Subject: Benchtop washer for 96-well plates

Hello,

We build immunoassay analysers for small hospital laboratories. Between reagents our users have to empty and rinse the plates, and many still do it by hand. We want to supply a benchtop microplate strip washer with each analyser, about 300 a year.

It washes eight wells at a time, on any chosen strips. Plates follow ANSI/SLAS 1, 2 and 4: 127.76 x 85.48 x 14.35 mm, wells on a 9 mm pitch, first well 14.38 and 11.24 mm from the edges. The well floors lie 3.5 mm above the plate's underside. A full plate must be emptied and refilled with 250 µL a well within 60 seconds, leaving no more than 5 µL in a well after emptying. The wells' coating is delicate, so the needles together may press on a strip with 2 N at most.

Ten plates, washed five times each, must go through without anyone touching the bottles. The liquid is salt buffer with detergent, and the waste may be infectious. Users must be able to take out the part that carries the needles and rinse it without tools. If a plateful of liquid, 30 mL, is spilled on the machine, it must not reach the mains parts.

Space is short. Without bottles and loose hoses, the machine may take 400 mm in width, 550 mm in depth over its rear fittings and 210 mm in height. With empty bottles it should weigh no more than 11 kg, so that one person can place it.

It runs on 230 V mains through an IEC C14 inlet, and draws no more than 60 W. It needs its own keys and display, and a DE-9 serial port for our analyser. It will be used indoors, and has to satisfy IEC 61010-1.

Please send us your proposal.

Kind regards

---

## What the plate and the clock demand

A strip of eight wells spans 63 mm and the twelve strips span 99 mm. The machine therefore needs one horizontal motion over twelve positions and one vertical motion. I add a thirteenth position, a trough in which the needles are flushed.

A refill takes 8 x 0.25 = 2 mL. At 150 mL/min that is 0.8 s. The payload is small, a filled plate of 0.15 kg. The harder loads come from hands: 10 N on the carrier, or an obstacle under the head.

## Move the plate, and move it front to rear

A head that travels over a fixed plate would drag its hoses and a motor lead along, and its lift would ride on a second slide. I move the plate under a head that only goes up and down. No electrical lead then moves, and only two hoses flex.

The carrier is 179 mm long and travels 142 mm, 321 mm in all. Laid sideways beside a 209 mm wide housing for pumps and electronics, that makes 530 mm, against the 400 allowed. Laid front to rear it fits inside a 420 mm deep case. At the front position the plate lies wholly ahead of the head bar and the trough lies under the needles.

## A carrier drive that stays out of the wet

The space under the deck is 33 mm high, and a NEMA 17 motor is 42.3 mm square. The motor therefore lies under the hood, and a 610 mm GT2 belt runs under the hood's ledge. Its 20-tooth pulley moves 40 mm a turn, or 0.025 mm an eighth step. The motor's 0.3 N m gives 0.3 / 0.00637 = 47 N at standstill. I count on 25 N; accelerating 0.65 kg at 2 m/s² takes 1.3 N.

Ordinary steel ball rails would rust in salt buffer. Three polymer bushes run on two 8 mm stainless rods instead. With 10 N on one rod at mid-span, it sags 10 x 224³ / (48 x 193,000 x 201) = 0.06 mm. The second rod lies in slots and is locked where the carriage has run it to, so the rods' spacing needs no fine tolerance.

Two blades reach up through slots in the deck to the PVC carrier. The slots have raised lips, and a sloped polypropylene tray below them drains through the base. Three thin springs grip the plate's flange, because a needle could otherwise lift the plate.

## Needles that land by weight alone

A manifold fixed to the lift would press on the wells with the motor's force whenever a plate stood high. Springs would limit that, but their force adds to the weight. I lay the manifold loose in a cradle, on two pins in grooves that are open at the top. When the needles land, the bar goes on and the manifold stays. The model's wash sequence still stops the bar as the tips touch; it must go lower by more than the bar's sag and the plate's tolerance. Its PVC body weighs about 0.6 N. With liquid, hoses and friction I expect 1.4 N at most. The same open grooves let the user lift it out by hand.

Each well gets a 1.4 mm suction needle and a 0.9 mm dispense needle, which ends 3 mm higher. The suction tip is cut at 20 degrees, so that its bore stays open when it stands on a floor. The bar is milled aluminium. It must be hard anodised and PTFE coated, since the manifold slides on it; the model still has it painted black.

## Lifting from one side

The bar reaches 130 mm out of the hood, so that the bay stays open to the front and left. A second column on the left would carry it better, but would stand in the user's way.

A stepper with an 8 mm screw of 4 mm lead drives the slide. Without friction, the motor's 0.22 N m at 1 A would give 0.22 x 2π / 0.004 = 346 N, far too much above an open bay. A fixed resistor at the driver therefore holds the motor to 0.15 A, which no program fault can raise. That leaves 0.033 N m, or 52 N without friction; with the nut's losses I count on 15 N. The moving head weighs about 4 N, and with friction and hoses it takes about 8 N to lift. The slide runs on two 6 mm rods between two shelves. Its bushes have 0.06 mm of play over 49 mm, so the farthest needle can sag 0.06 / 49 x 137 = 0.17 mm. The loose manifold takes that up at the wells.

An obstacle under the bar's free end bears the screw's 52 N and the head's 4 N at most, and loads the lift frame with up to 56 N x 188 mm = 10.5 N m. The frame's 8 mm wide foot on 1.5 mm sheet can't hold that. A brace across the floor spreads it to a screw 180 mm away.

## The liquid's path

Wash liquid goes from the bottle through a peristaltic pump and a pinch valve to the dispense gallery. The pump meters by turns: 0.5 mL each. The valve shuts the hose between fillings. It is open without current, so the tube isn't squeezed during storage.

Waste is sucked into a bottle, then air passes a trap bottle and a hydrophobic filter before the diaphragm pump. An overfull waste bottle then doesn't flood the pump. Exhaust leaves through a silencer outside the case. The filter's pore size isn't set yet; one that also holds back germs must be chosen.

As the waste may be infectious, the wetted parts must stand disinfecting. Alcohol can craze acrylic, and bleach attacks acetal. The manifold with its plugs, the port block and the carrier are therefore cut from rigid PVC, which withstands both. PVC softens above about 60 °C, and the valve's 4 W coil lies against the port block. The controller therefore halves the coil's current once the tube is pinched, which leaves 1 W. Whether the valve then stays shut, and how warm the block gets, must be tested before release.

## Keeping liquid and mains apart

A splash wall divides the hood's space. Pumps and drives lie on its left; the supply, controller and mains inlet lie on its right. Leads cross it through two grommets, 100 mm above the bench. The floor on the wet side has drain slots. A seal under the seam between deck and hood forms a gutter that empties outside.

## Processes for 300 a year

The hood is curved and measures 221 x 430 mm in plan. An injection mould would serve only 300 hoods a year, so it is pressure-formed from flame-retardant ABS in one hollow tool. This asks for 1 degree of draft, 5 mm edges and a shell that runs 15 mm past its open edges for trimming.

Base, rear panel and splash wall are 1.5 mm steel, laser-cut, bent and powder coated; the deck is aluminium. The carriage, rod blocks, motor plate and the lift's frame, shelves and slide are milled from 6061, with bores that must align finished in one set-up. Motors, pumps, valve, bushes, belt, sensors, display, supply and the 2 litre bottles are bought.

## Assembly and service

Carrier guide, motor plate and lift are built on the bench, set on pins in the base, and screwed down from below. Belt, pumps, electronics, splash wall and rear panel follow, then deck and hood. Carrier, head bar and manifold go on after the hood, and filter, silencer and bottles last. The display and key leads are long enough for the hood to lie beside the base while plugged in. The valve's lead runs outside to a socket, so that the earth wire is the only lead that ties the deck; the hoses pull off their barbs.

## Check against the brief

- **Plate and strips:** met. The rows lie at 41 to 140 mm of a 142 mm travel.
- **60 s a plate:** to be tested. The moves and filling take about 1.9 s a strip; with 1 s of suction, twelve strips take about 35 s.
- **5 µL residue:** to be tested.
- **2 N on a strip:** to be tested; 1.4 N expected.
- **Ten plates:** met. They need 10 x 96 x 5 x 0.25 mL = 1.2 L, and a 2 mL flush before each of the 50 washes makes it 1.3 L. The wash bottle gives 1.37 L from its shoulder down to the low-level float. With the plates' first contents of 0.24 L the waste comes to 1.54 L, and the waste bottle takes 1.7 L.
- **Head out without tools:** met.
- **Spill of 30 mL:** to be tested.
- **Size:** met, at about 355 mm over the screw heads, 473 mm over the silencer and 183 mm high, against 400, 550 and 210 mm.
- **11 kg:** to be tested; estimated at 9.2 kg.
- **60 W:** to be tested. The vacuum pump takes 12 W and the valve 4 W; three steppers and the electronics share the rest.
- **Mains inlet, serial port, keys and display:** met.
- **IEC 61010-1:** to be tested.
- **300 a year:** the processes suit it; not costed.

The open bay is the main weakness. The needles yield to a finger, but the bar doesn't: at washing depth it stands only 11 mm above the plate. If the bar's end jammed at 100 N at the lowest position, the front lift rod would see 100 x 163 / 88 x 39.4 / 21.2 = 340 MPa and might stay bent. With the motor held to 0.15 A the bar pushes with 56 N at most, and the rod sees 190 MPa, where its steel yields at about 240 MPa. Whether a trapped finger is safe is still open: before release, the force at the bar must be measured and judged under IEC 61010-1. So must the carrier's, which closes to 7 mm from the port block with up to 47 N; if that is too much, it needs a lower motor current or a guard. The lift must also be tested for lost steps at this low current.

Neither axis has an encoder. If the carrier moves while the head is down, it bends needles, and only the controller's sequence prevents that. This stays open: an interlock that frees the carrier's motor only with the head raised isn't in the model yet, and must be added. Bleach left to dry pits the needles and attacks aluminium, so the user must be told to rinse it off with water. The disinfectant, its strength and its time must be chosen and tested on the whole liquid path before release. The bottles stand behind the case and bring the whole set-up, with its hoses, to about 725 mm in depth and 555 mm in width.

design.py (build123d, millimetres) builds the pieces and their assembly, and ends with product, the parts list, where each made piece names the folder of its shop programs. Its other words: bodies: what moves as one, the first standing still; joins: how the copies of a body hold; joints: a tree, each at 0 in the pose drawn; holds_by: the pair that keeps a setting, or hand, or load; stops: copies that meet at the end of a range; couples: gears, screws, belts and cables; followers: pushed along until they touch; cables: drawn only; order: each copy with the way it comes from, and how far; show: about six seconds of the product at work; comes_out: pulls right out; beside: lies by the product; carries: the load of its use; yearly: how many are made in a year; spec: the ratings, loads, sizes and flows of such a product; drives: what moves each axis; tools: tool points with their payload; unit: two parts of one bought reducer or screw. Part 1 of 4:

FILE: design.py
"""Benchtop microplate strip washer: an 8-way head over a stepping plate carrier, with trap, waste and wash bottles."""

import functools
import math

from build123d import *


RIGHT, LEFT, REAR, FRONT, UP, DOWN = (1, 0, 0), (-1, 0, 0), (0, 1, 0), (0, -1, 0), (0, 0, 1), (0, 0, -1)
STANDING = (Align.CENTER, Align.CENTER, Align.MIN)
HANGING = (Align.CENTER, Align.CENTER, Align.MAX)
CUT = Mode.SUBTRACT


def sin(degrees):
    return math.sin(math.radians(degrees))


def cos(degrees):
    return math.cos(math.radians(degrees))


def tan(degrees):
    return math.tan(math.radians(degrees))


def pair(middle, pitch):
    return [middle - pitch / 2, middle + pitch / 2]


def corners(x, y, across, along):
    return [(u, v) for v in pair(y, along) for u in pair(x, across)]


# ---------------------------------------------------------------- Threads and holes
PORT = 6.35  # 1/4-28 UNF fluid port
PITCH = {3: 0.5, 4: 0.7, 6: 1.0, PORT: 0.907}
TAP_DRILL = {3: 2.5, 4: 3.3, 6: 5.0, PORT: 5.5}
CLEAR = {3: 3.4, 4: 4.5}
COUNTERBORE = {3: 6.0}
WASHER_T = 0.5
CLINCH = {3: 4.2, 4: 5.4}  # holes for self-clinching nuts and standoffs
DRILL_POINT, RUN_OUT, LEAD_IN, INSIDE_R = 118, 1.5, 0.4, 8.5
THREAD_DEEP = {3: 6, 4: 10, PORT: 6}
DOWEL_D, DOWEL_L, DOWEL_PROUD, DOWEL_HOLE = 3, 10, 3, 3.1
DOWEL_SEAT, DOWEL_ROOM = DOWEL_L - DOWEL_PROUD + 1, DOWEL_PROUD + 1
SHEET_DOWEL_HOLE, PIN_SLOT = 3.2, 1

# ---------------------------------------------------------------- Body
WIDTH, DEPTH, FOOT_H, DECK_Z = 350, 420, 10, 46
SHEET, BEND_R, CORNER_GAP = 1.5, 1.5, 0.2
BEND = SHEET + BEND_R
FLOOR = FOOT_H + SHEET
SEAM_X, SEAM_GAP, HOOD_X = 129, 0.3, 141
WALL, DRAFT = 3.5, 1
EDGE_R, ROOT_R, CREASE_R = 5, 3, 12  # the hood's hot sheet needs round edges
NOSE_ANGLE, NOSE_R, BROW_ANGLE, CROWN_R = 73, 185, 7, 1060
RIDGE_R, BACK_ANGLE, EAVE = 25, 20, 10  # the roof falls away behind its ridge, and overhangs the rear panel
TRIM, TRIM_R = 15, 10  # the formed shell runs on past the hood's open left and rear edges, and is cut off there
NOSE_Y = (DECK_Z - FOOT_H) * tan(DRAFT)
NOSE_CENTRE = (NOSE_Y + NOSE_R * sin(NOSE_ANGLE), DECK_Z - NOSE_R * cos(NOSE_ANGLE))
HOOD_MIDDLE = (HOOD_X + WIDTH) / 2
HOOD_BLOCK_AT, HOOD_BLOCK_W, HOOD_BLOCK_L, HOOD_BLOCK_H, INSERT_D, INSERT_L = (HOOD_X, 14), 14, 17, 29, 5, 6
HOOD_REAR_SCREW = (408, 118)  # y and z, through the left wall
SEAM_FLANGE, SEAM_SEAL_YS, SEAM_SEAL_T, SEAM_SEAL_H, SEAM_LIP = 10, (6, 417), 1, 6, 3.5
SKIRT_Z, FLANGE_H = 20, 18  # screw line and height of the base's flanges
HOOD_SCREW_YS, DECK_SCREW_YS, DECK_SCREW_X = [45, 155, 265, 375], [70, 350], 65
FOOT_D, FOOT_WEB = 20, 3
FEET = corners(WIDTH / 2, DEPTH / 2, 296, 374)

# ---------------------------------------------------------------- Control panel
PANEL_W, PANEL_H, PANEL_R, PANEL_TILT, PANEL_SUNK = 140, 80, 8, 30, 6
FILM, WINDOW_T = 0.2, 0.5  # overlay and keys are of one thin film, so that a finger works the switch through both
PANEL = Plane((HOOD_MIDDLE, NOSE_CENTRE[0] - (NOSE_R - PANEL_SUNK) * sin(PANEL_TILT), NOSE_CENTRE[1] + (NOSE_R - PANEL_SUNK) * cos(PANEL_TILT)),
              x_dir=RIGHT, z_dir=(0, -sin(PANEL_TILT), cos(PANEL_TILT)))  # the panel plate's outer face
DISPLAY_V, VIEW_W, VIEW_H = 18, 98, 16
KEY_V, KEY_PITCH, KEY_W, KEY_H = -19, 32, 28, 14
KEYS = [((k - 1.5) * KEY_PITCH, KEY_V) for k in range(4)]
BADGE_Y, BADGE_W, BADGE_H, BADGE_T, BADGE_SUNK = 166, 54, 26, 1, 0.7
OPENING_W, OPENING_H, OPENING_V, ROUTED_R = 122, 73, 1.5, 3  # behind the panel plate
PANEL_STUDS, STUD_HOLE, RECESS_R = corners(0, 0, 129, 58), 4, 0.5
PANEL_POST = 8
LCD_W, LCD_H, BEZEL_W, BEZEL_H, BEZEL_T, PCB = 118, 36, 103, 27, 7.2, 1.6  # 2 x 24 character module
LCD_HOLES = corners(0, 0, 113, 31)
KEY_BOARD_W, KEY_BOARD_H = 112, 28
KEY_BOARD_HOLES = corners(0, 0, 2 * KEY_PITCH, 19)
PANEL_POSTS = [(u, v + DISPLAY_V) for u, v in LCD_HOLES] + [(u, v + KEY_V) for u, v in KEY_BOARD_HOLES]

# ---------------------------------------------------------------- Carrier; pocket for an ANSI/SLAS 1 plate, 127.76 x 85.48
BAY_X, TRAVEL, OVERRUN = 70, 142, 2
CARRIER_RANGE = (-OVERRUN, TRAVEL + OVERRUN)
CARRIER_W, CARRIER_L, CARRIER_T, CARRIER_R, CARRIER_Y, CARRIER_Z = 126, 179, 11, 4, 57, 49
POCKET_W, POCKET_L, POCKET_Y, POCKET_DEEP, POCKET_LEAD, RELIEF_D = 86, 128.3, 11, 3, 1.5, 6
CHANNEL_Y, CHANNEL_L, CHANNEL_DEEP, STEP_Y, STEP_R = 53, 48, 4.5, 37, 4
TROUGH_W, TROUGH_L, TROUGH_Y, TROUGH_DEEP, TROUGH_R = 80, 18, 166, 5, 5  # the suction tips land on its floor 1 before the head's buffer
CLIP_W, CLIP_T, CLIP_R, CLIP_HEEL, CLIP_SEAT = 8, 0.15, 0.6, 3.5, 6
# Straights and bends: a steep ramp leads from the crown down to the nose, which stands 0.5 into the plate's outline and presses on its flange; under a load from above the toe lands on the seat
CLIP_LEGS = [6.7, 80, 6.2, -150, 4.1, -50, 2.1]
CLIPS = [(0, 4.3, 90), (-50, 46, 0), (50, 46, 180)]
WELL_PITCH, FIRST_WELL = 9, 14.38

# ---------------------------------------------------------------- Carrier axis
ROD_D, ROD_PITCH, ROD_Z, ROD_PLAY = 8, 84, 30, 0.02
BUSH_L, BUSH_WALL, BUSH_PLAY, BUSH_GRIP = 10, 1, 0.08, 0.04  # pressed in, a bush keeps 0.06 of play on its rod
FOLLOWER_PLAY, FOLLOWER_SLOT = 0.1, 0.5  # each guide's second rod lies in slots, and is locked where the slide has run it to
CARRIAGE_W, CARRIAGE_L, CARRIAGE_H, CARRIAGE_Y = 104, 50, 18, 62
CARRIAGE_MID = CARRIAGE_Y + CARRIAGE_L / 2
BLADE_T, BLADE_L, BLADE_PITCH, BLADE_SCREW, BLADE_PIN = 8, 40, 56, -11, 13
BUFFER_D, BUFFER_L = 14, 14
BLOCK_W, BLOCK_T, BLOCK_H, BLOCK_SCREWS = 108, 12, DECK_Z - SHEET - FLOOR, 52
BLOCK_PINS = [-36, 48]  # uneven, so that a block fits one way round only
BLOCK_YS = [CARRIAGE_Y - OVERRUN - BUFFER_L - BLOCK_T / 2, CARRIAGE_Y + CARRIAGE_L + TRAVEL + OVERRUN + BUFFER_L + BLOCK_T / 2]
ROD_L = BLOCK_YS[1] - BLOCK_YS[0] + BLOCK_T
SLOT_W, SLOT_L, SLOT_Y, LIP_W = 10, BLADE_L + TRAVEL + 2 * OVERRUN + 2, CARRIAGE_MID + TRAVEL / 2, 3
BELT_X, BELT_Z, BELT_W, BELT_IN, BELT_OUT = 138, 33, 6, 6.11, 6.75  # GT2, 20 teeth; the belt's backing only
IDLER_Y, BELT_SPAN = 45, 285
DRIVE_Y = IDLER_Y + BELT_SPAN
EAR_L, EAR_END, EAR_TOP = 24, BELT_X + 5, BELT_Z - BELT_OUT
CLAMP_W, CLAMP_T, CLAMP_SCREW_X, CLAMP_SCREWS, CLAMP_GAP, TOOTH_PITCH, GROOVE_W, GROOVE_DEEP = 19, 4, 129.5, 12, 0.6, 2, 1.2, 0.8
NEMA, NEMA_HOLES, NEMA_PILOT, SHAFT_D, SHAFT_L = 42.3, 31, 22, 5, 24  # NEMA 17
PLATE_T, MOTOR_SEAT = 8, 4.5
MOTOR_PLATE_X, MOTOR_PLATE_W, MOTOR_PLATE_H, MOTOR_PLATE_SCREWS, MOTOR_PLATE_PINS = 150, 60, 43, 48, 16
IDLER_W, BRACKET_W, BRACKET_L, BRACKET_H, BRACKET_SLOT = 9.6, 44, 24, 29, 5
BRACKET_X = BELT_X + IDLER_W / 2
BRACKET_SCREWS = [(16, y) for y in pair(0, 24)]
TRAY_W, TRAY_L, TRAY_T, TRAY_POST, BASIN_W, BASIN_L, BASIN_DEEP, BASIN_FALL, DRAIN_D = 96, 216, 1, 8, 84, 194, 4.5, 0.8, 6
TRAY_SCREWS, DRAIN_Y, TRAY_Z = pair(0, 206), 80, FOOT_H + TRAY_POST + WASHER_T
SPOUT_D, SPOUT_FLARE, SPOUT_DROP, SPOUT_HOLE = 10, 30, 11.5, 20  # the spout ends 3 under the base
SENSOR_HOLES, SENSOR_EAR = 19, 3
FLAG_W, FLAG_T, FLAG_L, FLAG_REACH, FLAG_HOLES = 10, 1, 22, 9.5, [11, 18]

# ---------------------------------------------------------------- Head
LIFT_RANGE = (-8, 22)
BAR_X, BAR_Y, BAR_Z, BAR_T, BAR_H = 12, 208, 98, 6, 28
SIGHT_W, SIGHT_L, SIGHT_Z, SIGHT_DEEP = 4.2, 13, 99.5, 2.5  # the two upright slots in the bar's face show the pins and drain their grooves
HANGER_PITCH, HANGER_Z, HANGER_D, HANGER_L, HANGER_PROUD = 72, 97, 4, 10, 3
HANGER_GROOVES, HANGER_GROOVE_DEEP = [SIGHT_W, 8], 4.7  # the left one locates; the right one lets the manifold tilt, and the PVC grow
FLOAT = BAR_H  # cradle and grooves are open at the top: the manifold lifts right out
HEEL_L, HEEL_W = 8, 28
HEEL_SCREWS = [(15, z) for z in pair(0, 16)]
HEEL_PINS = [(5, z) for z in pair(0, 18)]
CRADLE_PLAY, CRADLE_R, CRADLE_DROP, CHEEK_T, ACCESS_D = 0.25, 4.5, 10, 3, 8  # the cradle lies behind the bar and below its top
KEEPER_PITCH, KEEPER_W, BAR_RELIEF_L, BAR_RELIEF = 86, 6, 56, 1  # the manifold touches only two keepers and the bar's back beside its pins
MANIFOLD_L, MANIFOLD_W, MANIFOLD_H, MANIFOLD_Z, MANIFOLD_LEAD = 98, 18, 26, BAR_Z - BAR_H / 2, 0.6
MANIFOLD_Y = BAR_Y + BAR_T + 0.1
NEEDLE_XS = [(k - 3.5) * WELL_PITCH for k in range(8)]
TIP_Z, TIP_STEP, GLUE_GAP = 62, 3, 0.05
SUCTION_D, SUCTION_BORE, SUCTION_L, SUCTION_Y = 1.4, 1.0, 37, 10.4
SUCTION_SLANT = 20  # standing on a well's floor, the slanted tip leaves its whole bore open
DISPENSE_D, DISPENSE_BORE, DISPENSE_L, DISPENSE_Y = 0.9, 0.6, 23, 7.4
NEEDLE_LINE = MANIFOLD_Y + (SUCTION_Y + DISPENSE_Y) / 2
GALLERY_D, GALLERIES = 5, [(6, 6), (11.5, 17)]  # dispense and suction
WASH_PORT, SUCTION_PORT, PORT_DEEP, PASSAGE_D = (-9, 5), (9, 11.5), THREAD_DEEP[PORT], 2.5
PLUG_D, PLUG_HEAD, PLUG_L, PLUG_COLLAR, PLUG_NECK, PLUG_RELIEF, PLUG_SLOT = 11, 2, 14, 0.5, 4.7, 2, 1
PLUG_THREAD_D, PLUG_THREAD, PLUG_TIP = 6, 16, 0.7
SEAL_BORE, SEAL_CORD, SEAL_SEAT_D, SEAL_SEAT = 7, 1, 9.5, 0.8  # the ring lies round the plug's collar, wholly outside the thread, squeezed 20%

# ---------------------------------------------------------------- Head axis
LIFT_X, LIFT_Y, LEAD, LEAD_D, LEAD_L = 175, 268, 4, 8, 80
LIFT_ROD_D, LIFT_ROD_PITCH = 6, 54
SHELF_ZS, SHELF_L, SHELF_NOSE, SHELF_SCREWS, GROOVE = [56, 152], 72, 22, 48, 1.5
SHELF_SET_DEEP = 10  # the set screws' holes are clear this far
LIFT_BUFFER_D, LIFT_BUFFER_L = 12, 4
LIFT_ROD_L = SHELF_ZS[1] + PLATE_T - SHELF_ZS[0]
FRAME_X, FRAME_Y, FRAME_W, FRAME_TOP, FRAME_SCREWS, FRAME_PINS = 200, 262, 88, 164, 60, 78
BRACE_Y, BRACE_L, BRACE_LOW, BRACE_HIGH, BRACE_KNEE, BRACE_THREAD = 295, 190, 12, 36, 50, 8
BRACE_FEET, BRACE_SCREWS = [-180, -100, -20], [17, 30]
SLIDE_W, SLIDE_H, SLIDE_Z, SLIDE_FACE, TAIL_H, TAIL_Y, TAIL_END = 22, 50, 76, 151, 20, 250, 303
NUT_D, NUT_L, NUT_FLANGE_D, NUT_FLANGE, NUT_SCREWS = 10.2, 11.5, 22, 3.5, 16
LIFT_FLAG_Y, LIFT_FLAG_Z, LIFT_SENSOR_Z = 234, 116, 141
SHIELD_W, SHIELD_H, SHIELD_T, SHIELD_SCREW_ZS = 48, 98, 1, [80, 120]
ARM_Y, ARM_CLEAR = BAR_Y + HEEL_W / 2, 2

# ---------------------------------------------------------------- Valve and port block
VALVE_X, VALVE_Y, VALVE_D, COIL_W, COIL_L, COIL_H, VALVE_H = 74, 401, 20, 32, 30, 29, 34
PINCH_Z, PINCH_STROKE, PINCH_L = 26, 3.4, 36
VALVE_SCREWS = [(-12, 10), (12, -10)]
POST_X, POST_T, BEAM_Z, BEAM_H, BEAM_END, BEAM_W, POST_SCREWS, VALVE_SEAT = -27, 10, 78, 18, 46, 32, 18, 12
PASSAGE_Z, PASSAGE_BORE, WASH_RISER, SUCTION_PASSAGE_X = 6, 4, (25, -5), 38
WASH_HOSE, WASH_BORE, SUCTION_HOSE, SUCTION_HOSE_BORE = 6, 3, 8, 5
HEAD_HOSE = 6  # 4 x 6: the suction hose to the floating manifold is a soft one
WASH_BARB, HEAD_BARB, SUCTION_BARB, HEAD_BARB_BORE, BARB_L = 3.6, 4.4, 5.4, 3.2, 14

# ---------------------------------------------------------------- Rear panel, splash wall, pumps and electrics
REAR_X, REAR_TOP, REAR_GAP, REAR_RETURN = 245, 130, 0.5, 20
REAR_XS = (HOOD_X - NOSE_Y + WALL / cos(DRAFT), WIDTH - WALL - REAR_GAP)  # the panel stands between the hood's walls, under its eave
REAR_SCREW_XS = [REAR_X + 73 * k for k in (-1, 0, 1)]
PUMP_AT, PUMP_SCREWS, PUMP_FLANGE, PUMP_HEAD = (184, 82), 56, 3, 26
BULKHEAD_AT, EXHAUST_AT, BULKHEAD_D = (205, 38), (166, 38), 10
INLET_AT, INLET_W, INLET_H, INLET_SCREWS, INLET_FLANGE, INLET_DEEP = (305, 68), 27, 47, 40, 3, 20
SERIAL_AT, SERIAL_SCREWS = (260, 102), 25
LEVEL_SOCKETS, VALVE_SOCKET, LEVEL_SOCKET_D = [(248, 78), (268, 78)], (258, 60), 8
VENT_L, VENT_W, VENT_PITCH = 32, 3, 7
REAR_VENTS = [(x, z + VENT_PITCH * k) for x, z in ((258, 38), (258, 113)) for k in range(2)]  # none lies over the mains inlet
BASE_VENTS = [(x, y + VENT_PITCH * k) for x, y in ((292, 24), (308, 180), (190, 24), (190, 368)) for k in range(5)]  # those at x 190 drain the wet side too
SPLASH_X, SPLASH_FRONT, SPLASH_TOP, SPLASH_FLANGE, SPLASH_CUT = 233, 10, 116, 18, 60
SPLASH_SCREW_X, SPLASH_SCREW_YS, SPLASH_SCREW_ZS = 222, [30, 210, 390], [54, 102]
GROMMETS, GROMMET_D, GROMMET_BORE = [(195, 100), (345, 100)], 20, 16
LEAD_CLIPS, LEAD_CLIP_Z = [(140, 76), (190, 76)], 4
VACUUM_AT, MOUNT_D, MOUNT_H, MOUNT_THREAD, VACUUM_FOOT = (183, 135), 10, 10, 4.5, 2
MOUNTS = corners(*VACUUM_AT, 48, 72)
SUPPLY_AT, SUPPLY_W, SUPPLY_L, SUPPLY_H, SUPPLY_SCREWS, SUPPLY_THREAD = (291, 305), 97, 99, 30, 55, 4
SPACER_D, SPACER_H = 12, 5  # the supply stands clear of the floor
EARTH_AT, BAY_EARTH_AT, PANEL_BOND_AT, DECK_BOND_AT = (268, 392), (60, 350), (283, 34), (20, 36)
LUG_T, LUG_L, EARTH_NUT_H = 0.8, 16, 3.2
BOARD_AT, BOARD_W, BOARD_L, BOARD_POST = (291, 160), 100, 160, 10
BOARD_HOLES = [(u, v) for v in (-75, 0, 75) for u in pair(0, 90)]
BOARD_TOP = FOOT_H + BOARD_POST + PCB
SOCKETS = {  # on the controller: middle, turn, poles
    "supply": (30, 74, 0, 2), "pump": (-44, 60, 90, 4), "carrier": (-44, 38, 90, 4), "lift": (-44, 16, 90, 4),
    "valve": (-4, 74, 0, 2), "vacuum": (11, 74, 0, 2), "lift home": (-44, -16, 90, 3), "carrier home": (-44, -32, 90, 3),
    "wash level": (44, -14, 90, 2), "waste level": (44, -27, 90, 2), "serial": (44, -52, 90, 3), "keys": (-44, -54, 90, 5), "display": (0, -72, 0, 16)}
SOCKET_H = 10

# ---------------------------------------------------------------- Bottles, 2 litres, with 83B closures
TRAP_AT, WASTE_AT, WASH_AT = (-143, 576), (-28, 628), (170, 565)
BOTTLE_D, BOTTLE_WALL, SHOULDER_Z, NECK_D, NECK_Z = 120, 2.5, 172, 84, 203
CAP_TOP, CAP_H, CAP_D, CAP_TOP_D, CAP_T, CAP_RIBS, GASKET_T, GASKET_GAP = 250, 42, 98, 88, 3, 28, 2, 1.7
CAP_PORTS = [(-15, 0), (15, 0), (2, 21)]
BULKHEAD_OUT, BULKHEAD_IN, BULKHEAD_NUT_H = 20, 22, 5
PORT_GASKET_D, PORT_GASKET_T, PORT_GASKET_GAP = 13.5, 1, 0.8
MAINS_PLUG_AT = (715, 748)


# ================================================================ Features
def facing(point, way, x_dir=None):
    """A place whose z axis points the given way."""
    return Plane(point, x_dir=x_dir, z_dir=way).location


def turned(outline):
    """The half section of a round piece, as (radius, z) corners."""
    with BuildSketch(Plane.XZ) as section:
        with BuildLine():
            Polyline(outline, close=True)
        make_face()
    return section.sketch


@functools.cache
def drilled(d, depth, mouth=0):
    """A drilled hole down from z = 0, with its point and a lead-in."""
    with BuildPart() as hole:
        top = [(d / 2 + mouth, 0), (d / 2, -mouth)] if mouth else [(d / 2, 0)]
        revolve(turned([(0, 0), *top, (d / 2, -depth), (0, -depth - d / 2 / tan(DRILL_POINT / 2))]), Axis.Z)
    return hole.part


@functools.cache
def tapped(d, depth=None):
    """A blind tapped hole down from z = 0."""
    depth = depth or THREAD_DEEP[d]
    with BuildPart() as hole:
        add(drilled(TAP_DRILL[d], depth + RUN_OUT))
        Cylinder(d / 2, depth, align=HANGING)
    return hole.part


@functools.cache
def reamed(d, depth):
    """A reamed through hole down from z = 0, with a lead-in at both ends."""
    with BuildPart() as hole:
        r = d / 2
        revolve(turned([(0, 0), (r + LEAD_IN, 0), (r, -LEAD_IN), (r, LEAD_IN - depth), (r + LEAD_IN, -depth), (0, -depth)]), Axis.Z)
    return hole.part


def bent(plane, legs, t=SHEET, r=BEND_R):
    """The section of a bent strip that starts along the plane's x: straight, bend, straight and so on. A negative bend turns the other way."""
    here, way = Vector(), Vector(RIGHT)
    with BuildSketch(plane) as section:
        with BuildLine():
            Line((0, 0), (0, t))
            for k, size in enumerate(legs):
                across = way.rotate(Axis.Z, 90)
                if k % 2:
                    centre = here + across * (r + t if size > 0 else -r)
                    for start in (here, here + across * t):
                        ThreePointArc(*[centre + (start - centre).rotate(Axis.Z, size * step / 2) for step in range(3)])
                    here, way = centre + (here - centre).rotate(Axis.Z, size), way.rotate(Axis.Z, size)
                elif size:
                    for start in (here, here + across * t):
                        Line(start, start + way * size)
                    here += way * size
            Line(here, here + way.rotate(Axis.Z, 90) * t)
        make_face()
    return section.sketch


def flange(at, out, up, height, angle=90):
    """The section of a flange that leaves a sheet's edge at a point of its outer face."""
    return bent(Plane(at, x_dir=out, z_dir=Vector(out).cross(Vector(up))), [0, angle, height - BEND])


def slab(x, y, z):
    """A block between two values on each axis."""
    return Solid.make_box(x[1] - x[0], y[1] - y[0], z[1] - z[0], Plane((x[0], y[0], z[0])))


def on_rear(at, out=0):
    return facing((at[0], DEPTH + out, at[1]), REAR, RIGHT)


def leaning(left, right, bottom, top):
    """The corners of a shape that narrows upward by the hood's draft."""
    lean = (top - bottom) * tan(DRAFT)
    return [(left, bottom), (right, bottom), (right - lean, top), (left + lean, top)]


def wall_plane(y):
    """A sketch plane with the product's x and z, whose normal points to the front."""
    return Plane.XZ.offset(-y)


# ================================================================ Hood
def on_arc(centre, radius, slope):
    return centre[0] - radius * sin(slope), centre[1] + radius * cos(slope)


CROWN_CENTRE = on_arc(NOSE_CENTRE, NOSE_R - CROWN_R, BROW_ANGLE)
RIDGE_CENTRE = on_arc(CROWN_CENTRE, CROWN_R - RIDGE_R, 0)
BADGE_TILT = math.degrees(math.asin((CROWN_CENTRE[0] - BADGE_Y) / CROWN_R))
BADGE = Plane((HOOD_MIDDLE, *on_arc(CROWN_CENTRE, CROWN_R - BADGE_SUNK, BADGE_TILT)), x_dir=RIGHT, z_dir=(0, -sin(BADGE_TILT), cos(BADGE_TILT)))
RIGHT_SIDE = Plane((WIDTH - (SKIRT_Z - FOOT_H) * tan(DRAFT), 0, SKIRT_Z), x_dir=REAR, z_dir=(cos(DRAFT), 0, sin(DRAFT)))
LEFT_SIDE = Plane((HOOD_X + (HOOD_REAR_SCREW[1] - DECK_Z) * tan(DRAFT), *HOOD_REAR_SCREW), x_dir=FRONT, z_dir=(-cos(DRAFT), 0, sin(DRAFT)))
HOOD_END, ABOVE_HOOD = DEPTH + EAVE, 200
OPENING_AT, OPENING_PLAN = PANEL.from_local_coords((0, OPENING_V, -SHEET)), (OPENING_W, OPENING_H * cos(PANEL_TILT))
WINDOW_ZS = (BAR_Z - BAR_H / 2 + LIFT_RANGE[0] - ARM_CLEAR - 1, BAR_Z + BAR_H / 2 + LIFT_RANGE[1] + ARM_CLEAR + 1)
WINDOW = Plane((HOOD_X, ARM_Y, sum(WINDOW_ZS) / 2), x_dir=REAR, z_dir=RIGHT_SIDE.z_dir)  # routed with the hood lying on its right wall
WINDOW_SIZE = (HEEL_W + 2 * ARM_CLEAR, WINDOW_ZS[1] - WINDOW_ZS[0])


def hood_side(inset):
    """The shell seen from the side: lip, nose, crown, ridge and fall."""
    fall_y, fall_z = on_arc(RIDGE_CENTRE, RIDGE_R, -BACK_ANGLE)
    back_y = HOOD_END + TRIM
    back_z = fall_z - (back_y - fall_y) * tan(BACK_ANGLE)
    with BuildSketch(Plane.YZ) as side:
        with BuildLine():
            for centre, radius, start, end in ((NOSE_CENTRE, NOSE_R, NOSE_ANGLE, BROW_ANGLE), (CROWN_CENTRE, CROWN_R, BROW_ANGLE, 0), (RIDGE_CENTRE, RIDGE_R, 0, -BACK_ANGLE)):
                ThreePointArc(*[on_arc(centre, radius, slope) for slope in (start, (start + end) / 2, end)])
            Polyline((fall_y, fall_z), (back_y, back_z), (back_y + back_z * tan(DRAFT), 0), (-FOOT_H * tan(DRAFT), 0), (NOSE_Y, DECK_Z))
        make_face()
        fillet(side.vertices().sort_by_distance((back_y, back_z))[0], TRIM_R)
        fillet(side.vertices().sort_by_distance((NOSE_Y, DECK_Z))[0], CREASE_R)
        if inset:
            offset(amount=-inset)
    return side.sketch


def hood_front(inset):
    """The shell seen from the front: its two walls, and the ledge that lies level with the deck."""
    left = SEAM_X - TRIM
    with BuildSketch(wall_plane(-1)) as front:
        Polygon((left - DECK_Z * tan(DRAFT), 0), (WIDTH + FOOT_H * tan(DRAFT), 0), (WIDTH - (ABOVE_HOOD - FOOT_H) * tan(DRAFT), ABOVE_HOOD),
                (HOOD_X + (ABOVE_HOOD - DECK_Z) * tan(DRAFT), ABOVE_HOOD), (HOOD_X, DECK_Z), (left, DECK_Z), align=None)
        fillet(front.vertices().sort_by_distance((HOOD_X, DECK_Z))[0], ROOT_R)
        fillet(front.vertices().sort_by_distance((left, DECK_Z))[0], TRIM_R)
        if inset:
            offset(amount=-inset)
    return front.sketch


def is_sharp(edge, faces):
    first, second = [face.normal_at(edge @ 0.5) for face in faces if any(edge.is_same(other) for other in face.edges())]
    return first.dot(second) < cos(10)


def panel_recess(grow):
    """The panel's recess, grown by a wall for its back; its upper side opens wide for the pull."""
    with BuildPart() as recess:
        for height, side, upper in ((0, 0.5, 0.5), (14, 1.5, 10)):
            with BuildSketch(PANEL.offset(height - SHEET - grow)):
                with Locations((0, -PANEL_H / 2 - side - grow)):
                    RectangleRounded(PANEL_W + 2 * (side + grow), PANEL_H + side + upper + 1.6 * grow, PANEL_R + side + grow, align=(Align.CENTER, Align.MIN))
        loft(ruled=True)
        fillet(recess.faces().sort_by(Axis(PANEL.origin, PANEL.z_dir))[0].edges(), RECESS_R + 0.8 * grow)
    return recess.part


def badge_seat(grow):
    """The badge's seat, grown by a wall for its back."""
    with BuildPart() as seat:
        with BuildSketch(BADGE.offset(-grow)):
            Ellipse(BADGE_W / 2 + 0.5 + grow / 3, BADGE_H / 2 + 0.5 + grow / 3)
        with BuildSketch(BADGE.offset(3 - grow)):
            Ellipse(BADGE_W / 2 + 4.5 + grow / 3, BADGE_H / 2 + 4.5 + grow / 3)
        loft(ruled=True)
    return seat.part


@functools.cache
def hood_shape(inset):
    """The outside of the formed shell before it is trimmed, or with a wall's inset its inside."""
    with BuildPart() as shape:
        extrude(hood_side(inset), WIDTH + 1, dir=RIGHT)
        extrude(hood_front(inset), HOOD_END + 2 * TRIM, dir=REAR, mode=Mode.INTERSECT)
        fillet([edge for edge in shape.edges() if edge.center().Z > FOOT_H and is_sharp(edge, shape.faces())], EDGE_R - inset)
        add([panel_recess(inset), badge_seat(inset)], mode=CUT)
    return shape.part


def make_hood():  # pressure-formed from flame-retardant ABS sheet; open under its ledge and at the back
    with BuildPart() as hood:
        add(hood_shape(0))
        add(hood_shape(WALL), mode=CUT)
        add(slab((SEAM_X, WIDTH + 1), (-1, HOOD_END), (FOOT_H, ABOVE_HOOD)), mode=Mode.INTERSECT)
        with BuildSketch(Plane(OPENING_AT)):  # behind the panel plate
            RectangleRounded(*OPENING_PLAN, ROUTED_R)
        extrude(amount=OPENING_H / 2, both=True, mode=CUT)
        with BuildSketch(WINDOW):  # for the head bar
            RectangleRounded(*WINDOW_SIZE, ROUTED_R)
        extrude(amount=2 * WALL, both=True, mode=CUT)
        with Locations(*[PANEL.location * Pos(u, v, -SHEET) for u, v in PANEL_STUDS]):
            Cylinder(STUD_HOLE / 2, 3 * WALL, mode=CUT)
        with Locations(LEFT_SIDE.location, *[RIGHT_SIDE.location * Pos(y, 0) for y in HOOD_SCREW_YS]):
            Cylinder(CLEAR[4] / 2, 3 * WALL, mode=CUT)
    return hood.part


HOOD_BLOCK_FRONT = WALL / cos(DRAFT) + SHEET * tan(DRAFT) - HOOD_BLOCK_AT[1]
INSERT_HOLE = INSERT_L + 3


def make_hood_block():  # bonded behind the hood's lip, it takes the screw from below
    """Origin: on the insert's axis, at its foot."""
    front, rear = HOOD_BLOCK_FRONT, HOOD_BLOCK_FRONT + HOOD_BLOCK_L
    with BuildPart() as block:
        with BuildSketch(Plane.YZ):
            Polygon((front, 0), (rear, 0), (rear, HOOD_BLOCK_H), (front + HOOD_BLOCK_H * tan(DRAFT), HOOD_BLOCK_H), align=None)
        extrude(amount=HOOD_BLOCK_W / 2, both=True)
        with Locations(facing((0, 0, 0), DOWN)):
            add(drilled(INSERT_D, INSERT_HOLE), mode=CUT)
    return block.part


def make_seam_seal():  # its jaws are drawn into the deck's flange and its lip into the hood's ledge; the gutter that it makes under the seam empties outside the base's floor
    """Origin: on the lower outer edge of the deck's flange, at the seal's front end."""
    t, top, tip, grip = SEAM_SEAL_T, SEAM_SEAL_H - SEAM_SEAL_T, SEAM_FLANGE - WALL + 0.3, 0.25
    with BuildPart() as seal:
        with BuildSketch(Plane.XZ):
            Polygon((-SHEET - t, top), (-SHEET - t, -t), (t, -t), (t, top / 2), (SEAM_LIP + 0.6, tip - 0.6), (SEAM_LIP, tip), (t, top - t), (-grip, top - t),
                    (-grip, 0), (grip - SHEET, 0), (grip - SHEET, top), align=None)
        extrude(amount=SEAM_SEAL_YS[1] - SEAM_SEAL_YS[0], dir=REAR)
    return seal.part


# ================================================================ Sheet metal
BASE_LEFT, BASE_FRONT, BASE_REAR = SHEET, WALL + 1.5, DEPTH - SHEET
GUTTER_X, FRONT_FLANGE_X, REAR_FLANGE_X = SEAM_X - 5, HOOD_X + 11, HOOD_X - 1  # the end flanges leave a gap where the seam's gutter empties
RIGHT_FLANGE = RIGHT_SIDE.offset(-WALL)
BLOCK_FIXINGS = [(x, y) for y in BLOCK_YS for x in pair(BAY_X, BLOCK_SCREWS)]
MOTOR_PLATE_FIXINGS = [(MOTOR_PLATE_X + PLATE_T / 2, y) for y in pair(DRIVE_Y, MOTOR_PLATE_SCREWS)]
FRAME_FIXINGS = [(FRAME_X + PLATE_T / 2, y) for y in pair(FRAME_Y, FRAME_SCREWS)]
DOWEL_PAIRS = [*[[(BAY_X + x, y) for x in BLOCK_PINS] for y in BLOCK_YS], [(FRAME_X + PLATE_T / 2, y) for y in pair(FRAME_Y, FRAME_PINS)],
               [(MOTOR_PLATE_X + PLATE_T / 2, y) for y in pair(DRIVE_Y, MOTOR_PLATE_PINS)]]  # each pair stands in a hole and a slot of the base
BRACE_FIXINGS = [(FRAME_X + x, BRACE_Y) for x in BRACE_FEET]
BRACKET_FIXINGS = [(BRACKET_X + x, IDLER_Y + y) for x, y in BRACKET_SCREWS]
SPLASH_FIXINGS = [(SPLASH_SCREW_X, y) for y in SPLASH_SCREW_YS]
SUPPLY_FIXINGS = [(SUPPLY_AT[0], y) for y in pair(SUPPLY_AT[1], SUPPLY_SCREWS)]
BOARD_FIXINGS = [(BOARD_AT[0] + u, BOARD_AT[1] + v) for u, v in BOARD_HOLES]
TRAY_FIXINGS = [(BAY_X, SLOT_Y + y) for y in TRAY_SCREWS]
POST_FIXINGS = [(VALVE_X + POST_X + POST_T / 2, y) for y in pair(VALVE_Y, POST_SCREWS)]
PUMP_FIXINGS = [(PUMP_AT[0], z) for z in pair(PUMP_AT[1], PUMP_SCREWS)]
INLET_FIXINGS = [(x, INLET_AT[1]) for x in pair(INLET_AT[0], INLET_SCREWS)]
SERIAL_FIXINGS = [(x, SERIAL_AT[1]) for x in pair(SERIAL_AT[0], SERIAL_SCREWS)]


def make_base():
    left, front, rear = BASE_LEFT + BEND, BASE_FRONT + BEND, BASE_REAR - BEND
    right = WIDTH - WALL / cos(DRAFT) - BEND * tan(45 + DRAFT / 2)
    with BuildPart() as base:
        add(slab((left, right), (front, rear), (FOOT_H, FLOOR)))
        extrude(flange((left, front + 2, FOOT_H), LEFT, UP, FLANGE_H), rear - front - 4, dir=REAR)
        extrude(flange((right, front + 2, FOOT_H), RIGHT, UP, FLANGE_H, 90 + DRAFT), rear - front - 4, dir=REAR)
        for y, way, gap_end in ((front, FRONT, FRONT_FLANGE_X), (rear, REAR, REAR_FLANGE_X)):
            for start, end in ((left + 2, GUTTER_X), (gap_end, right - 2)):
                extrude(flange((start, y, FOOT_H), way, UP, FLANGE_H), end - start, dir=RIGHT)
        with BuildSketch(Plane.XY.offset(FOOT_H)):
            for d, places in ((CLINCH[4], FEET + BRACKET_FIXINGS + SPLASH_FIXINGS), (CLINCH[3], BOARD_FIXINGS + TRAY_FIXINGS), (4, [EARTH_AT, BAY_EARTH_AT]),
                              (CLEAR[4], BLOCK_FIXINGS + MOTOR_PLATE_FIXINGS + FRAME_FIXINGS + BRACE_FIXINGS), (CLEAR[3], MOUNTS + SUPPLY_FIXINGS),
                              (SPOUT_HOLE, [(BAY_X, SLOT_Y + DRAIN_Y)]), (CLEAR[4] + 1, [HOOD_BLOCK_AT])):
                with Locations(*places):
                    Circle(d / 2)
            for hole, slot in DOWEL_PAIRS:
                with Locations(hole):
                    Circle(SHEET_DOWEL_HOLE / 2)
                with Locations(slot):
                    SlotCenterToCenter(PIN_SLOT, SHEET_DOWEL_HOLE, rotation=90 if hole[0] == slot[0] else 0)
            with Locations(*BASE_VENTS):
                SlotOverall(VENT_L, VENT_W)
        extrude(amount=SHEET, mode=CUT)
        with Locations(*[facing((BASE_LEFT, y, SKIRT_Z), LEFT) for y in DECK_SCREW_YS], *[RIGHT_FLANGE.location * Pos(y, 0) for y in HOOD_SCREW_YS],
                       *[facing((x, BASE_REAR, SKIRT_Z), REAR) for x in (DECK_SCREW_X, *REAR_SCREW_XS)]):
            Cylinder(CLINCH[4] / 2, 4 * SHEET, mode=CUT)
    return base.part


def make_deck():
    edge, front, skirt = SEAM_X - SEAM_GAP, NOSE_Y / 2, DECK_Z - FOOT_H
    with BuildPart() as deck:
        add(slab((BEND, edge - BEND), (front + BEND, DEPTH - BEND), (DECK_Z - SHEET, DECK_Z)))
        extrude(flange((BEND, front + BEND, DECK_Z), FRONT, DOWN, skirt), edge - 2 * BEND, dir=RIGHT)
        extrude(flange((BEND, DEPTH - BEND, DECK_Z), REAR, DOWN, skirt), edge - 2 * BEND, dir=RIGHT)
        extrude(flange((BEND, front + BEND, DECK_Z), LEFT, DOWN, skirt), DEPTH - front - 2 * BEND, dir=REAR)
        extrude(flange((edge - BEND, front + BEND, DECK_Z), RIGHT, DOWN, SEAM_FLANGE), DEPTH - front - 2 * BEND, dir=REAR)
        for y in (front, DEPTH - SHEET):  # the end skirts close the corners
            add(slab((0, edge), (y, y + SHEET), (FOOT_H, DECK_Z - BEND - 0.5)))
        add(slab((edge, REAR_XS[0] - REAR_GAP), (DEPTH - SHEET, DEPTH), (FOOT_H, DECK_Z - WALL - 1)))  # closes the back under the hood's ledge
        add(slab((0, SHEET), (front + SHEET + CORNER_GAP, DEPTH - SHEET - CORNER_GAP), (FOOT_H, DECK_Z - BEND - 0.5)))
        with BuildSketch(Plane.XY.offset(DECK_Z)):
            with Locations(*[(x, SLOT_Y) for x in pair(BAY_X, BLADE_PITCH)]):
                SlotOverall(SLOT_L, SLOT_W, rotation=90)
            with Locations(*POST_FIXINGS):
                Circle(CLEAR[4] / 2)
        extrude(amount=-SHEET, mode=CUT)
        with Locations(*[facing((0, y, SKIRT_Z), LEFT) for y in DECK_SCREW_YS], facing((DECK_SCREW_X, DEPTH, SKIRT_Z), REAR)):
            Cylinder(CLEAR[4] / 2, 4 * SHEET, mode=CUT)
        with Locations(on_rear(DECK_BOND_AT)):
            Cylinder(2, 4 * SHEET, mode=CUT)
    return deck.part


def make_rear_panel():
    top, above_flanges = REAR_TOP - BEND, FLANGE_H + 2
    outline = leaning(REAR_XS[0] + BEND / cos(DRAFT), REAR_XS[1] - BEND / cos(DRAFT), FOOT_H, top)
    (left, _), (right, _) = outline[3], outline[2]
    with BuildPart() as panel:
        with BuildSketch(wall_plane(DEPTH)):
            Polygon(*outline, align=None)
        extrude(amount=SHEET)
        extrude(flange((left + 2, DEPTH, top), UP, FRONT, REAR_RETURN), right - left - 4, dir=RIGHT)
        for (x, z), side in zip(outline, (-1, 1)):
            along, out = Vector(-side * sin(DRAFT), 0, cos(DRAFT)), Vector(side * cos(DRAFT), 0, sin(DRAFT))
            extrude(flange(Vector(x, DEPTH, z) + along * above_flanges, out, FRONT, REAR_RETURN), top - FOOT_H - above_flanges - 1, dir=along)
        with Locations(LEFT_SIDE.offset(-WALL).location):
            Cylinder(CLINCH[4] / 2, 4 * SHEET, mode=CUT)
        with BuildSketch(wall_plane(DEPTH)):
            for d, places in ((CLEAR[4], [(x, SKIRT_Z) for x in REAR_SCREW_XS] + [(SPLASH_SCREW_X, z) for z in SPLASH_SCREW_ZS]), (CLINCH[3], PUMP_FIXINGS + INLET_FIXINGS),
                              (CLEAR[3], SERIAL_FIXINGS), (4, [PANEL_BOND_AT]), (BULKHEAD_D + 0.4, [BULKHEAD_AT, EXHAUST_AT]), (LEVEL_SOCKET_D + 0.4, [*LEVEL_SOCKETS, VALVE_SOCKET])):
                with Locations(*places):
                    Circle(d / 2)
            with Locations(PUMP_AT):
                RectangleRounded(NEMA + 1.7, NEMA + 1.7, 2)
            with Locations(INLET_AT):
                RectangleRounded(INLET_W + 1, INLET_H + 1, 2)
            with Locations(SERIAL_AT):  # DE-9 cut-out
                RectangleRounded(18.4, 10.4, 2)
            with Locations(*REAR_VENTS):
                SlotOverall(VENT_L, VENT_W)
        extrude(amount=SHEET, mode=CUT)
    return panel.part


def make_splash_wall():
    low, rear, step = FLOOR + BEND, BASE_REAR - BEND, FOOT_H + FLANGE_H + 16
    with BuildPart() as wall:
        with BuildSketch(Plane.YZ.offset(SPLASH_X)):
            Polygon((SPLASH_FRONT, low), (rear - 6, low), (rear - 6, step - 10), (rear, step - 4), (rear, SPLASH_TOP), (SPLASH_FRONT + SPLASH_CUT, SPLASH_TOP),
                    (SPLASH_FRONT, SPLASH_TOP - SPLASH_CUT), align=None)
            with Locations(*GROMMETS):
                Circle(GROMMET_D / 2, mode=CUT)
        extrude(amount=-SHEET)
        extrude(flange((SPLASH_X, SPLASH_FRONT, low), DOWN, LEFT, SPLASH_FLANGE), rear - 6 - SPLASH_FRONT, dir=REAR)
        extrude(flange((SPLASH_X, rear, step), REAR, LEFT, SPLASH_FLANGE), SPLASH_TOP - step, dir=UP)
        with Locations(*[(x, y, FLOOR) for x, y in SPLASH_FIXINGS]):
            Cylinder(CLEAR[4] / 2 + 0.5, 4 * SHEET, mode=CUT)
        with Locations(*[facing((SPLASH_SCREW_X, BASE_REAR, z), REAR) for z in SPLASH_SCREW_ZS]):
            Cylinder(CLINCH[4] / 2, 4 * SHEET, mode=CUT)
    return wall.part


def make_idler_bracket():  # its slots tension the belt
    with BuildPart() as bracket:
        add(slab((BEND, BRACKET_L), pair(0, BRACKET_W), (0, SHEET)))
        extrude(flange((BEND, -BRACKET_W / 2, 0), LEFT, UP, BRACKET_H), BRACKET_W, dir=REAR)
        with BuildSketch():
            with Locations(*BRACKET_SCREWS):
                SlotCenterToCenter(BRACKET_SLOT, CLEAR[4], rotation=90)
        extrude(amount=SHEET, mode=CUT)
        with Locations(facing((0, 0, BELT_Z - FLOOR), LEFT)):
            Cylinder(CLINCH[3] / 2, 4 * SHEET, mode=CUT)
    return bracket.part


def make_home_flag():
    with BuildPart() as flag:
        root = Plane((FLAG_L, FLAG_W / 2, 0), x_dir=LEFT, z_dir=REAR)
        extrude(bent(root, [FLAG_L - 1.5 * FLAG_T, 90, FLAG_REACH - 2 * FLAG_T], FLAG_T, FLAG_T), FLAG_W, dir=FRONT)
        with Locations(*[(x, 0, 0) for x in FLAG_HOLES]):
            Cylinder(CLEAR[3] / 2, 4 * FLAG_T, mode=CUT)
    return flag.part


def make_plate_spring():
    with BuildPart() as spring:
        extrude(bent(Plane((-CLIP_HEEL, CLIP_W / 2, 0), x_dir=RIGHT, z_dir=FRONT), CLIP_LEGS, CLIP_T, CLIP_R), CLIP_W, dir=FRONT)
        Cylinder(CLEAR[3] / 2, 4 * CLIP_T, mode=CUT)
    return spring.part


def make_splash_shield():
    with BuildPart() as shield:
        with BuildSketch():
            RectangleRounded(SHIELD_W, SHIELD_H, 3)
            RectangleRounded(HEEL_W + 1, BAR_H + 1, 0.5, mode=CUT)
            with Locations(*[(0, z - BAR_Z) for z in SHIELD_SCREW_ZS]):
                Circle(CLEAR[3] / 2, mode=CUT)
        extrude(amount=SHIELD_T)
    return shield.part


def make_slot_lip():  # keeps spills out of the deck's slot
    with BuildPart() as lip:
        with BuildSketch():
            SlotOverall(SLOT_L + 2 * LIP_W, SLOT_W + 2 * LIP_W, rotation=90)
            SlotOverall(SLOT_L, SLOT_W, rotation=90, mode=CUT)
        extrude(amount=SHEET)
    return lip.part


def basin(inset):
    """The tray's basin below its rim at z = 0: flared sides and a floor that falls to the spout."""
    with BuildPart() as hollow:
        with BuildSketch(Plane.XY.offset(TRAY_T)):
            RectangleRounded(BASIN_W - 2.8 * inset, BASIN_L - 2.8 * inset, 14 - 1.4 * inset)
        extrude(amount=-9, taper=45)
        split(bisect_by=Plane((0, 0, inset - BASIN_DEEP), z_dir=(0, sin(BASIN_FALL), cos(BASIN_FALL))))
        tip, height = SPOUT_D / 2 - inset * tan(45 - SPOUT_FLARE / 2), SPOUT_DROP - BASIN_DEEP
        with Locations((0, DRAIN_Y, inset - SPOUT_DROP)):
            Cone(tip, tip + height * tan(SPOUT_FLARE), height, align=STANDING)
    return hollow.part


def make_spill_tray():
    with BuildPart() as tray:
        add(slab(pair(0, TRAY_W), pair(0, TRAY_L), (0, TRAY_T)))
        add(basin(0))
        add(basin(TRAY_T), mode=CUT)
        with Locations(*[(0, y) for y in TRAY_SCREWS]):
            Cylinder(CLEAR[4] / 2, 20, mode=CUT)
        with Locations((0, DRAIN_Y)):
            Cylinder(DRAIN_D / 2, SPOUT_DROP, align=HANGING, mode=CUT)
    return tray.part


# ================================================================ Control panel
def make_panel_plate():
    with BuildPart() as plate:
        with BuildSketch():
            RectangleRounded(PANEL_W, PANEL_H, PANEL_R)
            with Locations((0, DISPLAY_V)):
                RectangleRounded(BEZEL_W + 1, BEZEL_H + 1, 1, mode=CUT)
            with Locations(*KEYS):  # room for the overlay to flex
                SlotOverall(KEY_W + 1, KEY_H + 4, mode=CUT)
            with Locations(*PANEL_POSTS):
                Circle(CLINCH[3] / 2, mode=CUT)
            with Locations(*PANEL_STUDS):
                Circle(1.5, mode=CUT)
        extrude(amount=-SHEET)
    return plate.part


def make_overlay():  # its adhesive, 0.13 thick and left off over the keys, gives the switches their play; it has no thickness here
    with BuildPart() as overlay:
        with BuildSketch():
            RectangleRounded(PANEL_W, PANEL_H, PANEL_R)
            with Locations((0, DISPLAY_V)):
                RectangleRounded(VIEW_W, VIEW_H, 1, mode=CUT)
        extrude(amount=FILM)
    return overlay.part


def make_display_window():  # lies behind the overlay
    with BuildPart() as window:
        with BuildSketch():
            RectangleRounded(BEZEL_W, BEZEL_H, 2)
        extrude(amount=WINDOW_T)
    return window.part


def make_key():
    with BuildPart() as key:
        with BuildSketch():
            Ellipse(KEY_W / 2, KEY_H / 2)
        extrude(amount=FILM)
    return key.part


def make_badge():
    with BuildPart() as badge:
        with BuildSketch():
            Ellipse(BADGE_W / 2, BADGE_H / 2)
        extrude(amount=BADGE_T)
    return badge.part


def bare_board(width, length, holes):
    with BuildPart() as board:
        with BuildSketch():
            Rectangle(width, length)
            with Locations(*holes):
                Circle(1.6, mode=CUT)
        extrude(amount=PCB)
    return board.part


def make_controller():
    return bare_board(BOARD_W, BOARD_L, BOARD_HOLES)


def make_key_board():
    return bare_board(KEY_BOARD_W, KEY_BOARD_H, KEY_BOARD_HOLES)


# ================================================================ Carrier axis
CARRIER_SCREWS = [(x, CARRIAGE_MID + BLADE_SCREW - CARRIER_Y) for x in pair(0, BLADE_PITCH)]
CARRIER_PINS = [(x, CARRIAGE_MID + BLADE_PIN - CARRIER_Y) for x in pair(0, BLADE_PITCH)]
RELIEFS = corners(0, POCKET_Y + POCKET_L / 2, POCKET_W - RELIEF_D / 2, POCKET_L - RELIEF_D / 2)
SINK_D, LEAD_R = 9.4, 1
SEAT_MIDDLE, SEAT_L, SEAT_W, SEAT_R = -4.5, 29, CLIP_W + 0.6, 2.5


def make_carrier():
    """Origin: the middle of its lower front edge."""
    top = Plane.XY.offset(CARRIER_T)
    with BuildPart() as carrier:
        with BuildSketch():
            RectangleRounded(CARRIER_W, CARRIER_L, CARRIER_R, align=(Align.CENTER, Align.MIN))
        extrude(amount=CARRIER_T)
        with BuildSketch(top):  # plate pocket with corner reliefs
            with Locations((0, POCKET_Y + POCKET_L / 2)):
                Rectangle(POCKET_W, POCKET_L)
            with Locations(*RELIEFS):
                Circle(RELIEF_D / 2)
        extrude(amount=-POCKET_DEEP, mode=CUT)
        with BuildSketch(top):  # the lead-in guides a plate that is set down a little off its place
            with Locations((0, POCKET_Y + POCKET_L / 2)):
                RectangleRounded(POCKET_W + 2 * POCKET_LEAD, POCKET_L + 2 * POCKET_LEAD, LEAD_R + POCKET_LEAD)
        extrude(amount=-POCKET_LEAD, taper=45, mode=CUT)
        with BuildSketch(top):  # finger channel; the side springs lie sunk in front of it
            with Locations((0, CHANNEL_Y + CHANNEL_L / 2)):
                Rectangle(CARRIER_W + 2, CHANNEL_L)
            with Locations((0, CHANNEL_Y)):
                RectangleRounded(POCKET_W, 2 * (CHANNEL_Y - STEP_Y), STEP_R)
        extrude(amount=-CHANNEL_DEEP, mode=CUT)
        with BuildSketch(top):  # priming trough
            with Locations((0, TROUGH_Y)):
                RectangleRounded(TROUGH_W, TROUGH_L, TROUGH_R)
        extrude(amount=-TROUGH_DEEP, mode=CUT)
        with BuildSketch(top):  # seats of the plate springs
            with Locations(*[Location((x, y), turn) for x, y, turn in CLIPS]):
                with Locations((SEAT_MIDDLE, 0)):
                    RectangleRounded(SEAT_L, SEAT_W, SEAT_R)
        extrude(amount=CLIP_SEAT - CARRIER_T, mode=CUT)
        with Locations(*[(x, y, CLIP_SEAT) for x, y, _ in CLIPS]):
            Hole(1.5)
        with Locations(*[(x, y, CARRIER_T - POCKET_DEEP) for x, y in CARRIER_SCREWS]):
            CounterSinkHole(CLEAR[4] / 2, SINK_D / 2, counter_sink_angle=90)
        with BuildSketch():  # a hole and a slot for the two pins
            with Locations(CARRIER_PINS[0]):
                Circle(DOWEL_HOLE / 2)
            with Locations(CARRIER_PINS[1]):
                SlotCenterToCenter(PIN_SLOT, DOWEL_HOLE)
        extrude(amount=DOWEL_ROOM, mode=CUT)
    return carrier.part


BLADE_TOP = CARRIER_Z - ROD_Z
CARRIAGE_WINDOW = (36, 24)

def make_carriage():
    """Origin: midway between the rods."""
    low, ear = -CARRIAGE_H / 2, EAR_END - BAY_X
    with BuildPart() as carriage:
        with BuildSketch(Plane.XY.offset(low)) as plan:
            Rectangle(CARRIAGE_W, CARRIAGE_L)
            Rectangle(ear, EAR_L, align=(Align.MIN, Align.CENTER))
            fillet([v for v in plan.vertices() if abs(v.X - CARRIAGE_W / 2) < 0.1 and abs(v.Y) < CARRIAGE_L / 2 - 1], INSIDE_R)
            RectangleRounded(*CARRIAGE_WINDOW, INSIDE_R, mode=CUT)
        extrude(amount=CARRIAGE_H)
        add(slab((CARRIAGE_W / 2, ear), pair(0, CARRIAGE_L), (EAR_TOP - ROD_Z, CARRIAGE_H)), mode=CUT)
        with BuildSketch():
            with GridLocations(BLADE_PITCH, 0, 2, 1):
                SlotOverall(BLADE_L, BLADE_T, rotation=90)
        extrude(amount=BLADE_TOP)
        with Locations(*[(x, BLADE_SCREW, BLADE_TOP) for x in pair(0, BLADE_PITCH)]):
            add(tapped(4), mode=CUT)
        with Locations(*[(x, BLADE_PIN, BLADE_TOP) for x in pair(0, BLADE_PITCH)]):
            add(drilled(DOWEL_D, DOWEL_SEAT, LEAD_IN), mode=CUT)
        with Locations(*[(CLAMP_SCREW_X - BAY_X, y, EAR_TOP - ROD_Z) for y in pair(0, CLAMP_SCREWS)]):
            Hole(1.5)
        with Locations(*[facing((x, -CARRIAGE_L / 2, 0), FRONT) for x in pair(0, ROD_PITCH)]):
            add(reamed(ROD_D + 2 * BUSH_WALL, CARRIAGE_L), mode=CUT)
        with Locations(*[facing((x, -CARRIAGE_L / 2, 0), FRONT) for x in FLAG_HOLES]):
            add(tapped(3), mode=CUT)
    return carriage.part


CLAMP_END, CLAMP_STEP = EAR_END - BELT_X, -BELT_W / 2 - 1.5
CLAMP_GROOVES = [(CLAMP_STEP + 1, TOOTH_PITCH * k) for k in range(-5, 6)]


def make_belt_clamp():  # its grooves take the GT2 teeth
    """Origin: on the ear, under the middle of the belt."""
    with BuildPart() as clamp:
        add(slab((CLAMP_END - CLAMP_W, CLAMP_END), pair(0, EAR_L), (0, CLAMP_T)))
        add(slab((CLAMP_STEP, CLAMP_END), pair(0, EAR_L), (0, CLAMP_GAP)), mode=CUT)
        with BuildSketch(Plane.XY.offset(CLAMP_GAP)):
            with Locations(*[(x + BELT_W, y) for x, y in CLAMP_GROOVES]):
                SlotCenterToCenter(2 * BELT_W, GROOVE_W)
        extrude(amount=GROOVE_DEEP, mode=CUT)
        with Locations(*[(CLAMP_SCREW_X - BELT_X, y, CLAMP_T) for y in pair(0, CLAMP_SCREWS)]):
            Hole(CLEAR[3] / 2)
    return clamp.part


def make_rod_block():  # the right seat is reamed; the left one is a slot, whose floor lies level with it
    height = ROD_Z - FLOOR
    with BuildPart() as block:
        Box(BLOCK_W, BLOCK_T, BLOCK_H, align=STANDING)
        with Locations(facing((ROD_PITCH / 2, BLOCK_T / 2, height), REAR)):
            add(reamed(ROD_D, BLOCK_T), mode=CUT)
        with BuildSketch(Plane.XZ):
            with Locations((-ROD_PITCH / 2, height + FOLLOWER_PLAY / 2)):
                SlotCenterToCenter(FOLLOWER_SLOT, ROD_D + FOLLOWER_PLAY)
        extrude(amount=BLOCK_T / 2, both=True, mode=CUT)
        with Locations(*[facing((x, BLOCK_T / 2, height), REAR) for x in pair(0, SENSOR_HOLES)]):
            Hole(1.5)
        with Locations(*[(x, 0, BLOCK_H) for x in pair(0, ROD_PITCH)]):
            Cylinder(2, BLOCK_H - height, align=HANGING, mode=CUT)
        with Locations(*[facing((x, 0, 0), DOWN) for x in pair(0, BLOCK_SCREWS)]):
            add(tapped(4), mode=CUT)
        with Locations(*[facing((x, 0, 0), DOWN) for x in BLOCK_PINS]):
            add(drilled(DOWEL_D, DOWEL_SEAT, LEAD_IN), mode=CUT)
    return block.part


ROD_CHAMFER = 0.5


def guide_rod(d, length):
    with BuildPart() as rod:
        Cylinder((d - ROD_PLAY) / 2, length, align=STANDING)
        chamfer(rod.edges().filter_by(GeomType.CIRCLE), ROD_CHAMFER)
    return rod.part


def make_carrier_rod():
    return guide_rod(ROD_D, ROD_L)


def make_lift_rod():
    return guide_rod(LIFT_ROD_D, LIFT_ROD_L)


PILOT_BORE = NEMA_PILOT + 0.1
MOTOR_HOLES = corners(0, 0, NEMA_HOLES, NEMA_HOLES)


@functools.cache
def motor_seat():
    """Pilot bore and counterbored holes for a NEMA 17 motor whose face lies at z = 0."""
    with BuildPart() as seat:
        with Locations((0, 0, PLATE_T)):
            add(reamed(PILOT_BORE, PLATE_T))
            with Locations(*MOTOR_HOLES):
                Cylinder(CLEAR[3] / 2, PLATE_T, align=HANGING)
                Cylinder(COUNTERBORE[3] / 2, PLATE_T - MOTOR_SEAT, align=HANGING)
    return seat.part


def make_motor_plate():
    """Origin: on the motor's face and axis; -y is down."""
    foot = FLOOR - BELT_Z
    with BuildPart() as plate:
        add(slab(pair(0, MOTOR_PLATE_W), (foot, foot + MOTOR_PLATE_H), (0, PLATE_T)))
        add(motor_seat(), mode=CUT)
        with Locations(*[facing((x, foot, PLATE_T / 2), FRONT) for x in pair(0, MOTOR_PLATE_SCREWS)]):
            add(tapped(4), mode=CUT)
        with Locations(*[facing((x, foot, PLATE_T / 2), FRONT) for x in pair(0, MOTOR_PLATE_PINS)]):
            add(drilled(DOWEL_D, DOWEL_SEAT, LEAD_IN), mode=CUT)
    return plate.part


# ================================================================ Head axis
SHELF_BACK, SHELF_THREAD = FRAME_X + GROOVE - LIFT_X, 11


def make_lift_shelf():  # the lower one carries the motor; the front rod's seat is reamed, the rear one is a slot
    with BuildPart() as shelf:
        add(slab((-SHELF_NOSE, SHELF_BACK), pair(0, SHELF_L), (0, PLATE_T)))
        add(motor_seat(), mode=CUT)
        with Locations((0, -LIFT_ROD_PITCH / 2, PLATE_T)):
            add(reamed(LIFT_ROD_D, PLATE_T), mode=CUT)
        with BuildSketch():
            with Locations((-FOLLOWER_PLAY / 2, LIFT_ROD_PITCH / 2)):
                SlotCenterToCenter(FOLLOWER_SLOT, LIFT_ROD_D + FOLLOWER_PLAY, rotation=90)
        extrude(amount=PLATE_T, mode=CUT)
        with Locations(*[facing((-SHELF_NOSE, y, PLATE_T / 2), LEFT) for y in pair(0, LIFT_ROD_PITCH)]):  # the set screws press both rods the same way
            Cylinder(2, SHELF_NOSE, align=HANGING, mode=CUT)
            add(drilled(CLEAR[4], SHELF_SET_DEEP), mode=CUT)
        with Locations(*[facing((SHELF_BACK, y, PLATE_T / 2), RIGHT) for y in pair(0, SHELF_SCREWS)]):
            add(tapped(4, SHELF_THREAD), mode=CUT)
    return shelf.part


FRAME_HOLES = [(y - FRAME_Y, z + PLATE_T / 2 - FLOOR) for z in SHELF_ZS for y in pair(LIFT_Y, SHELF_SCREWS)]
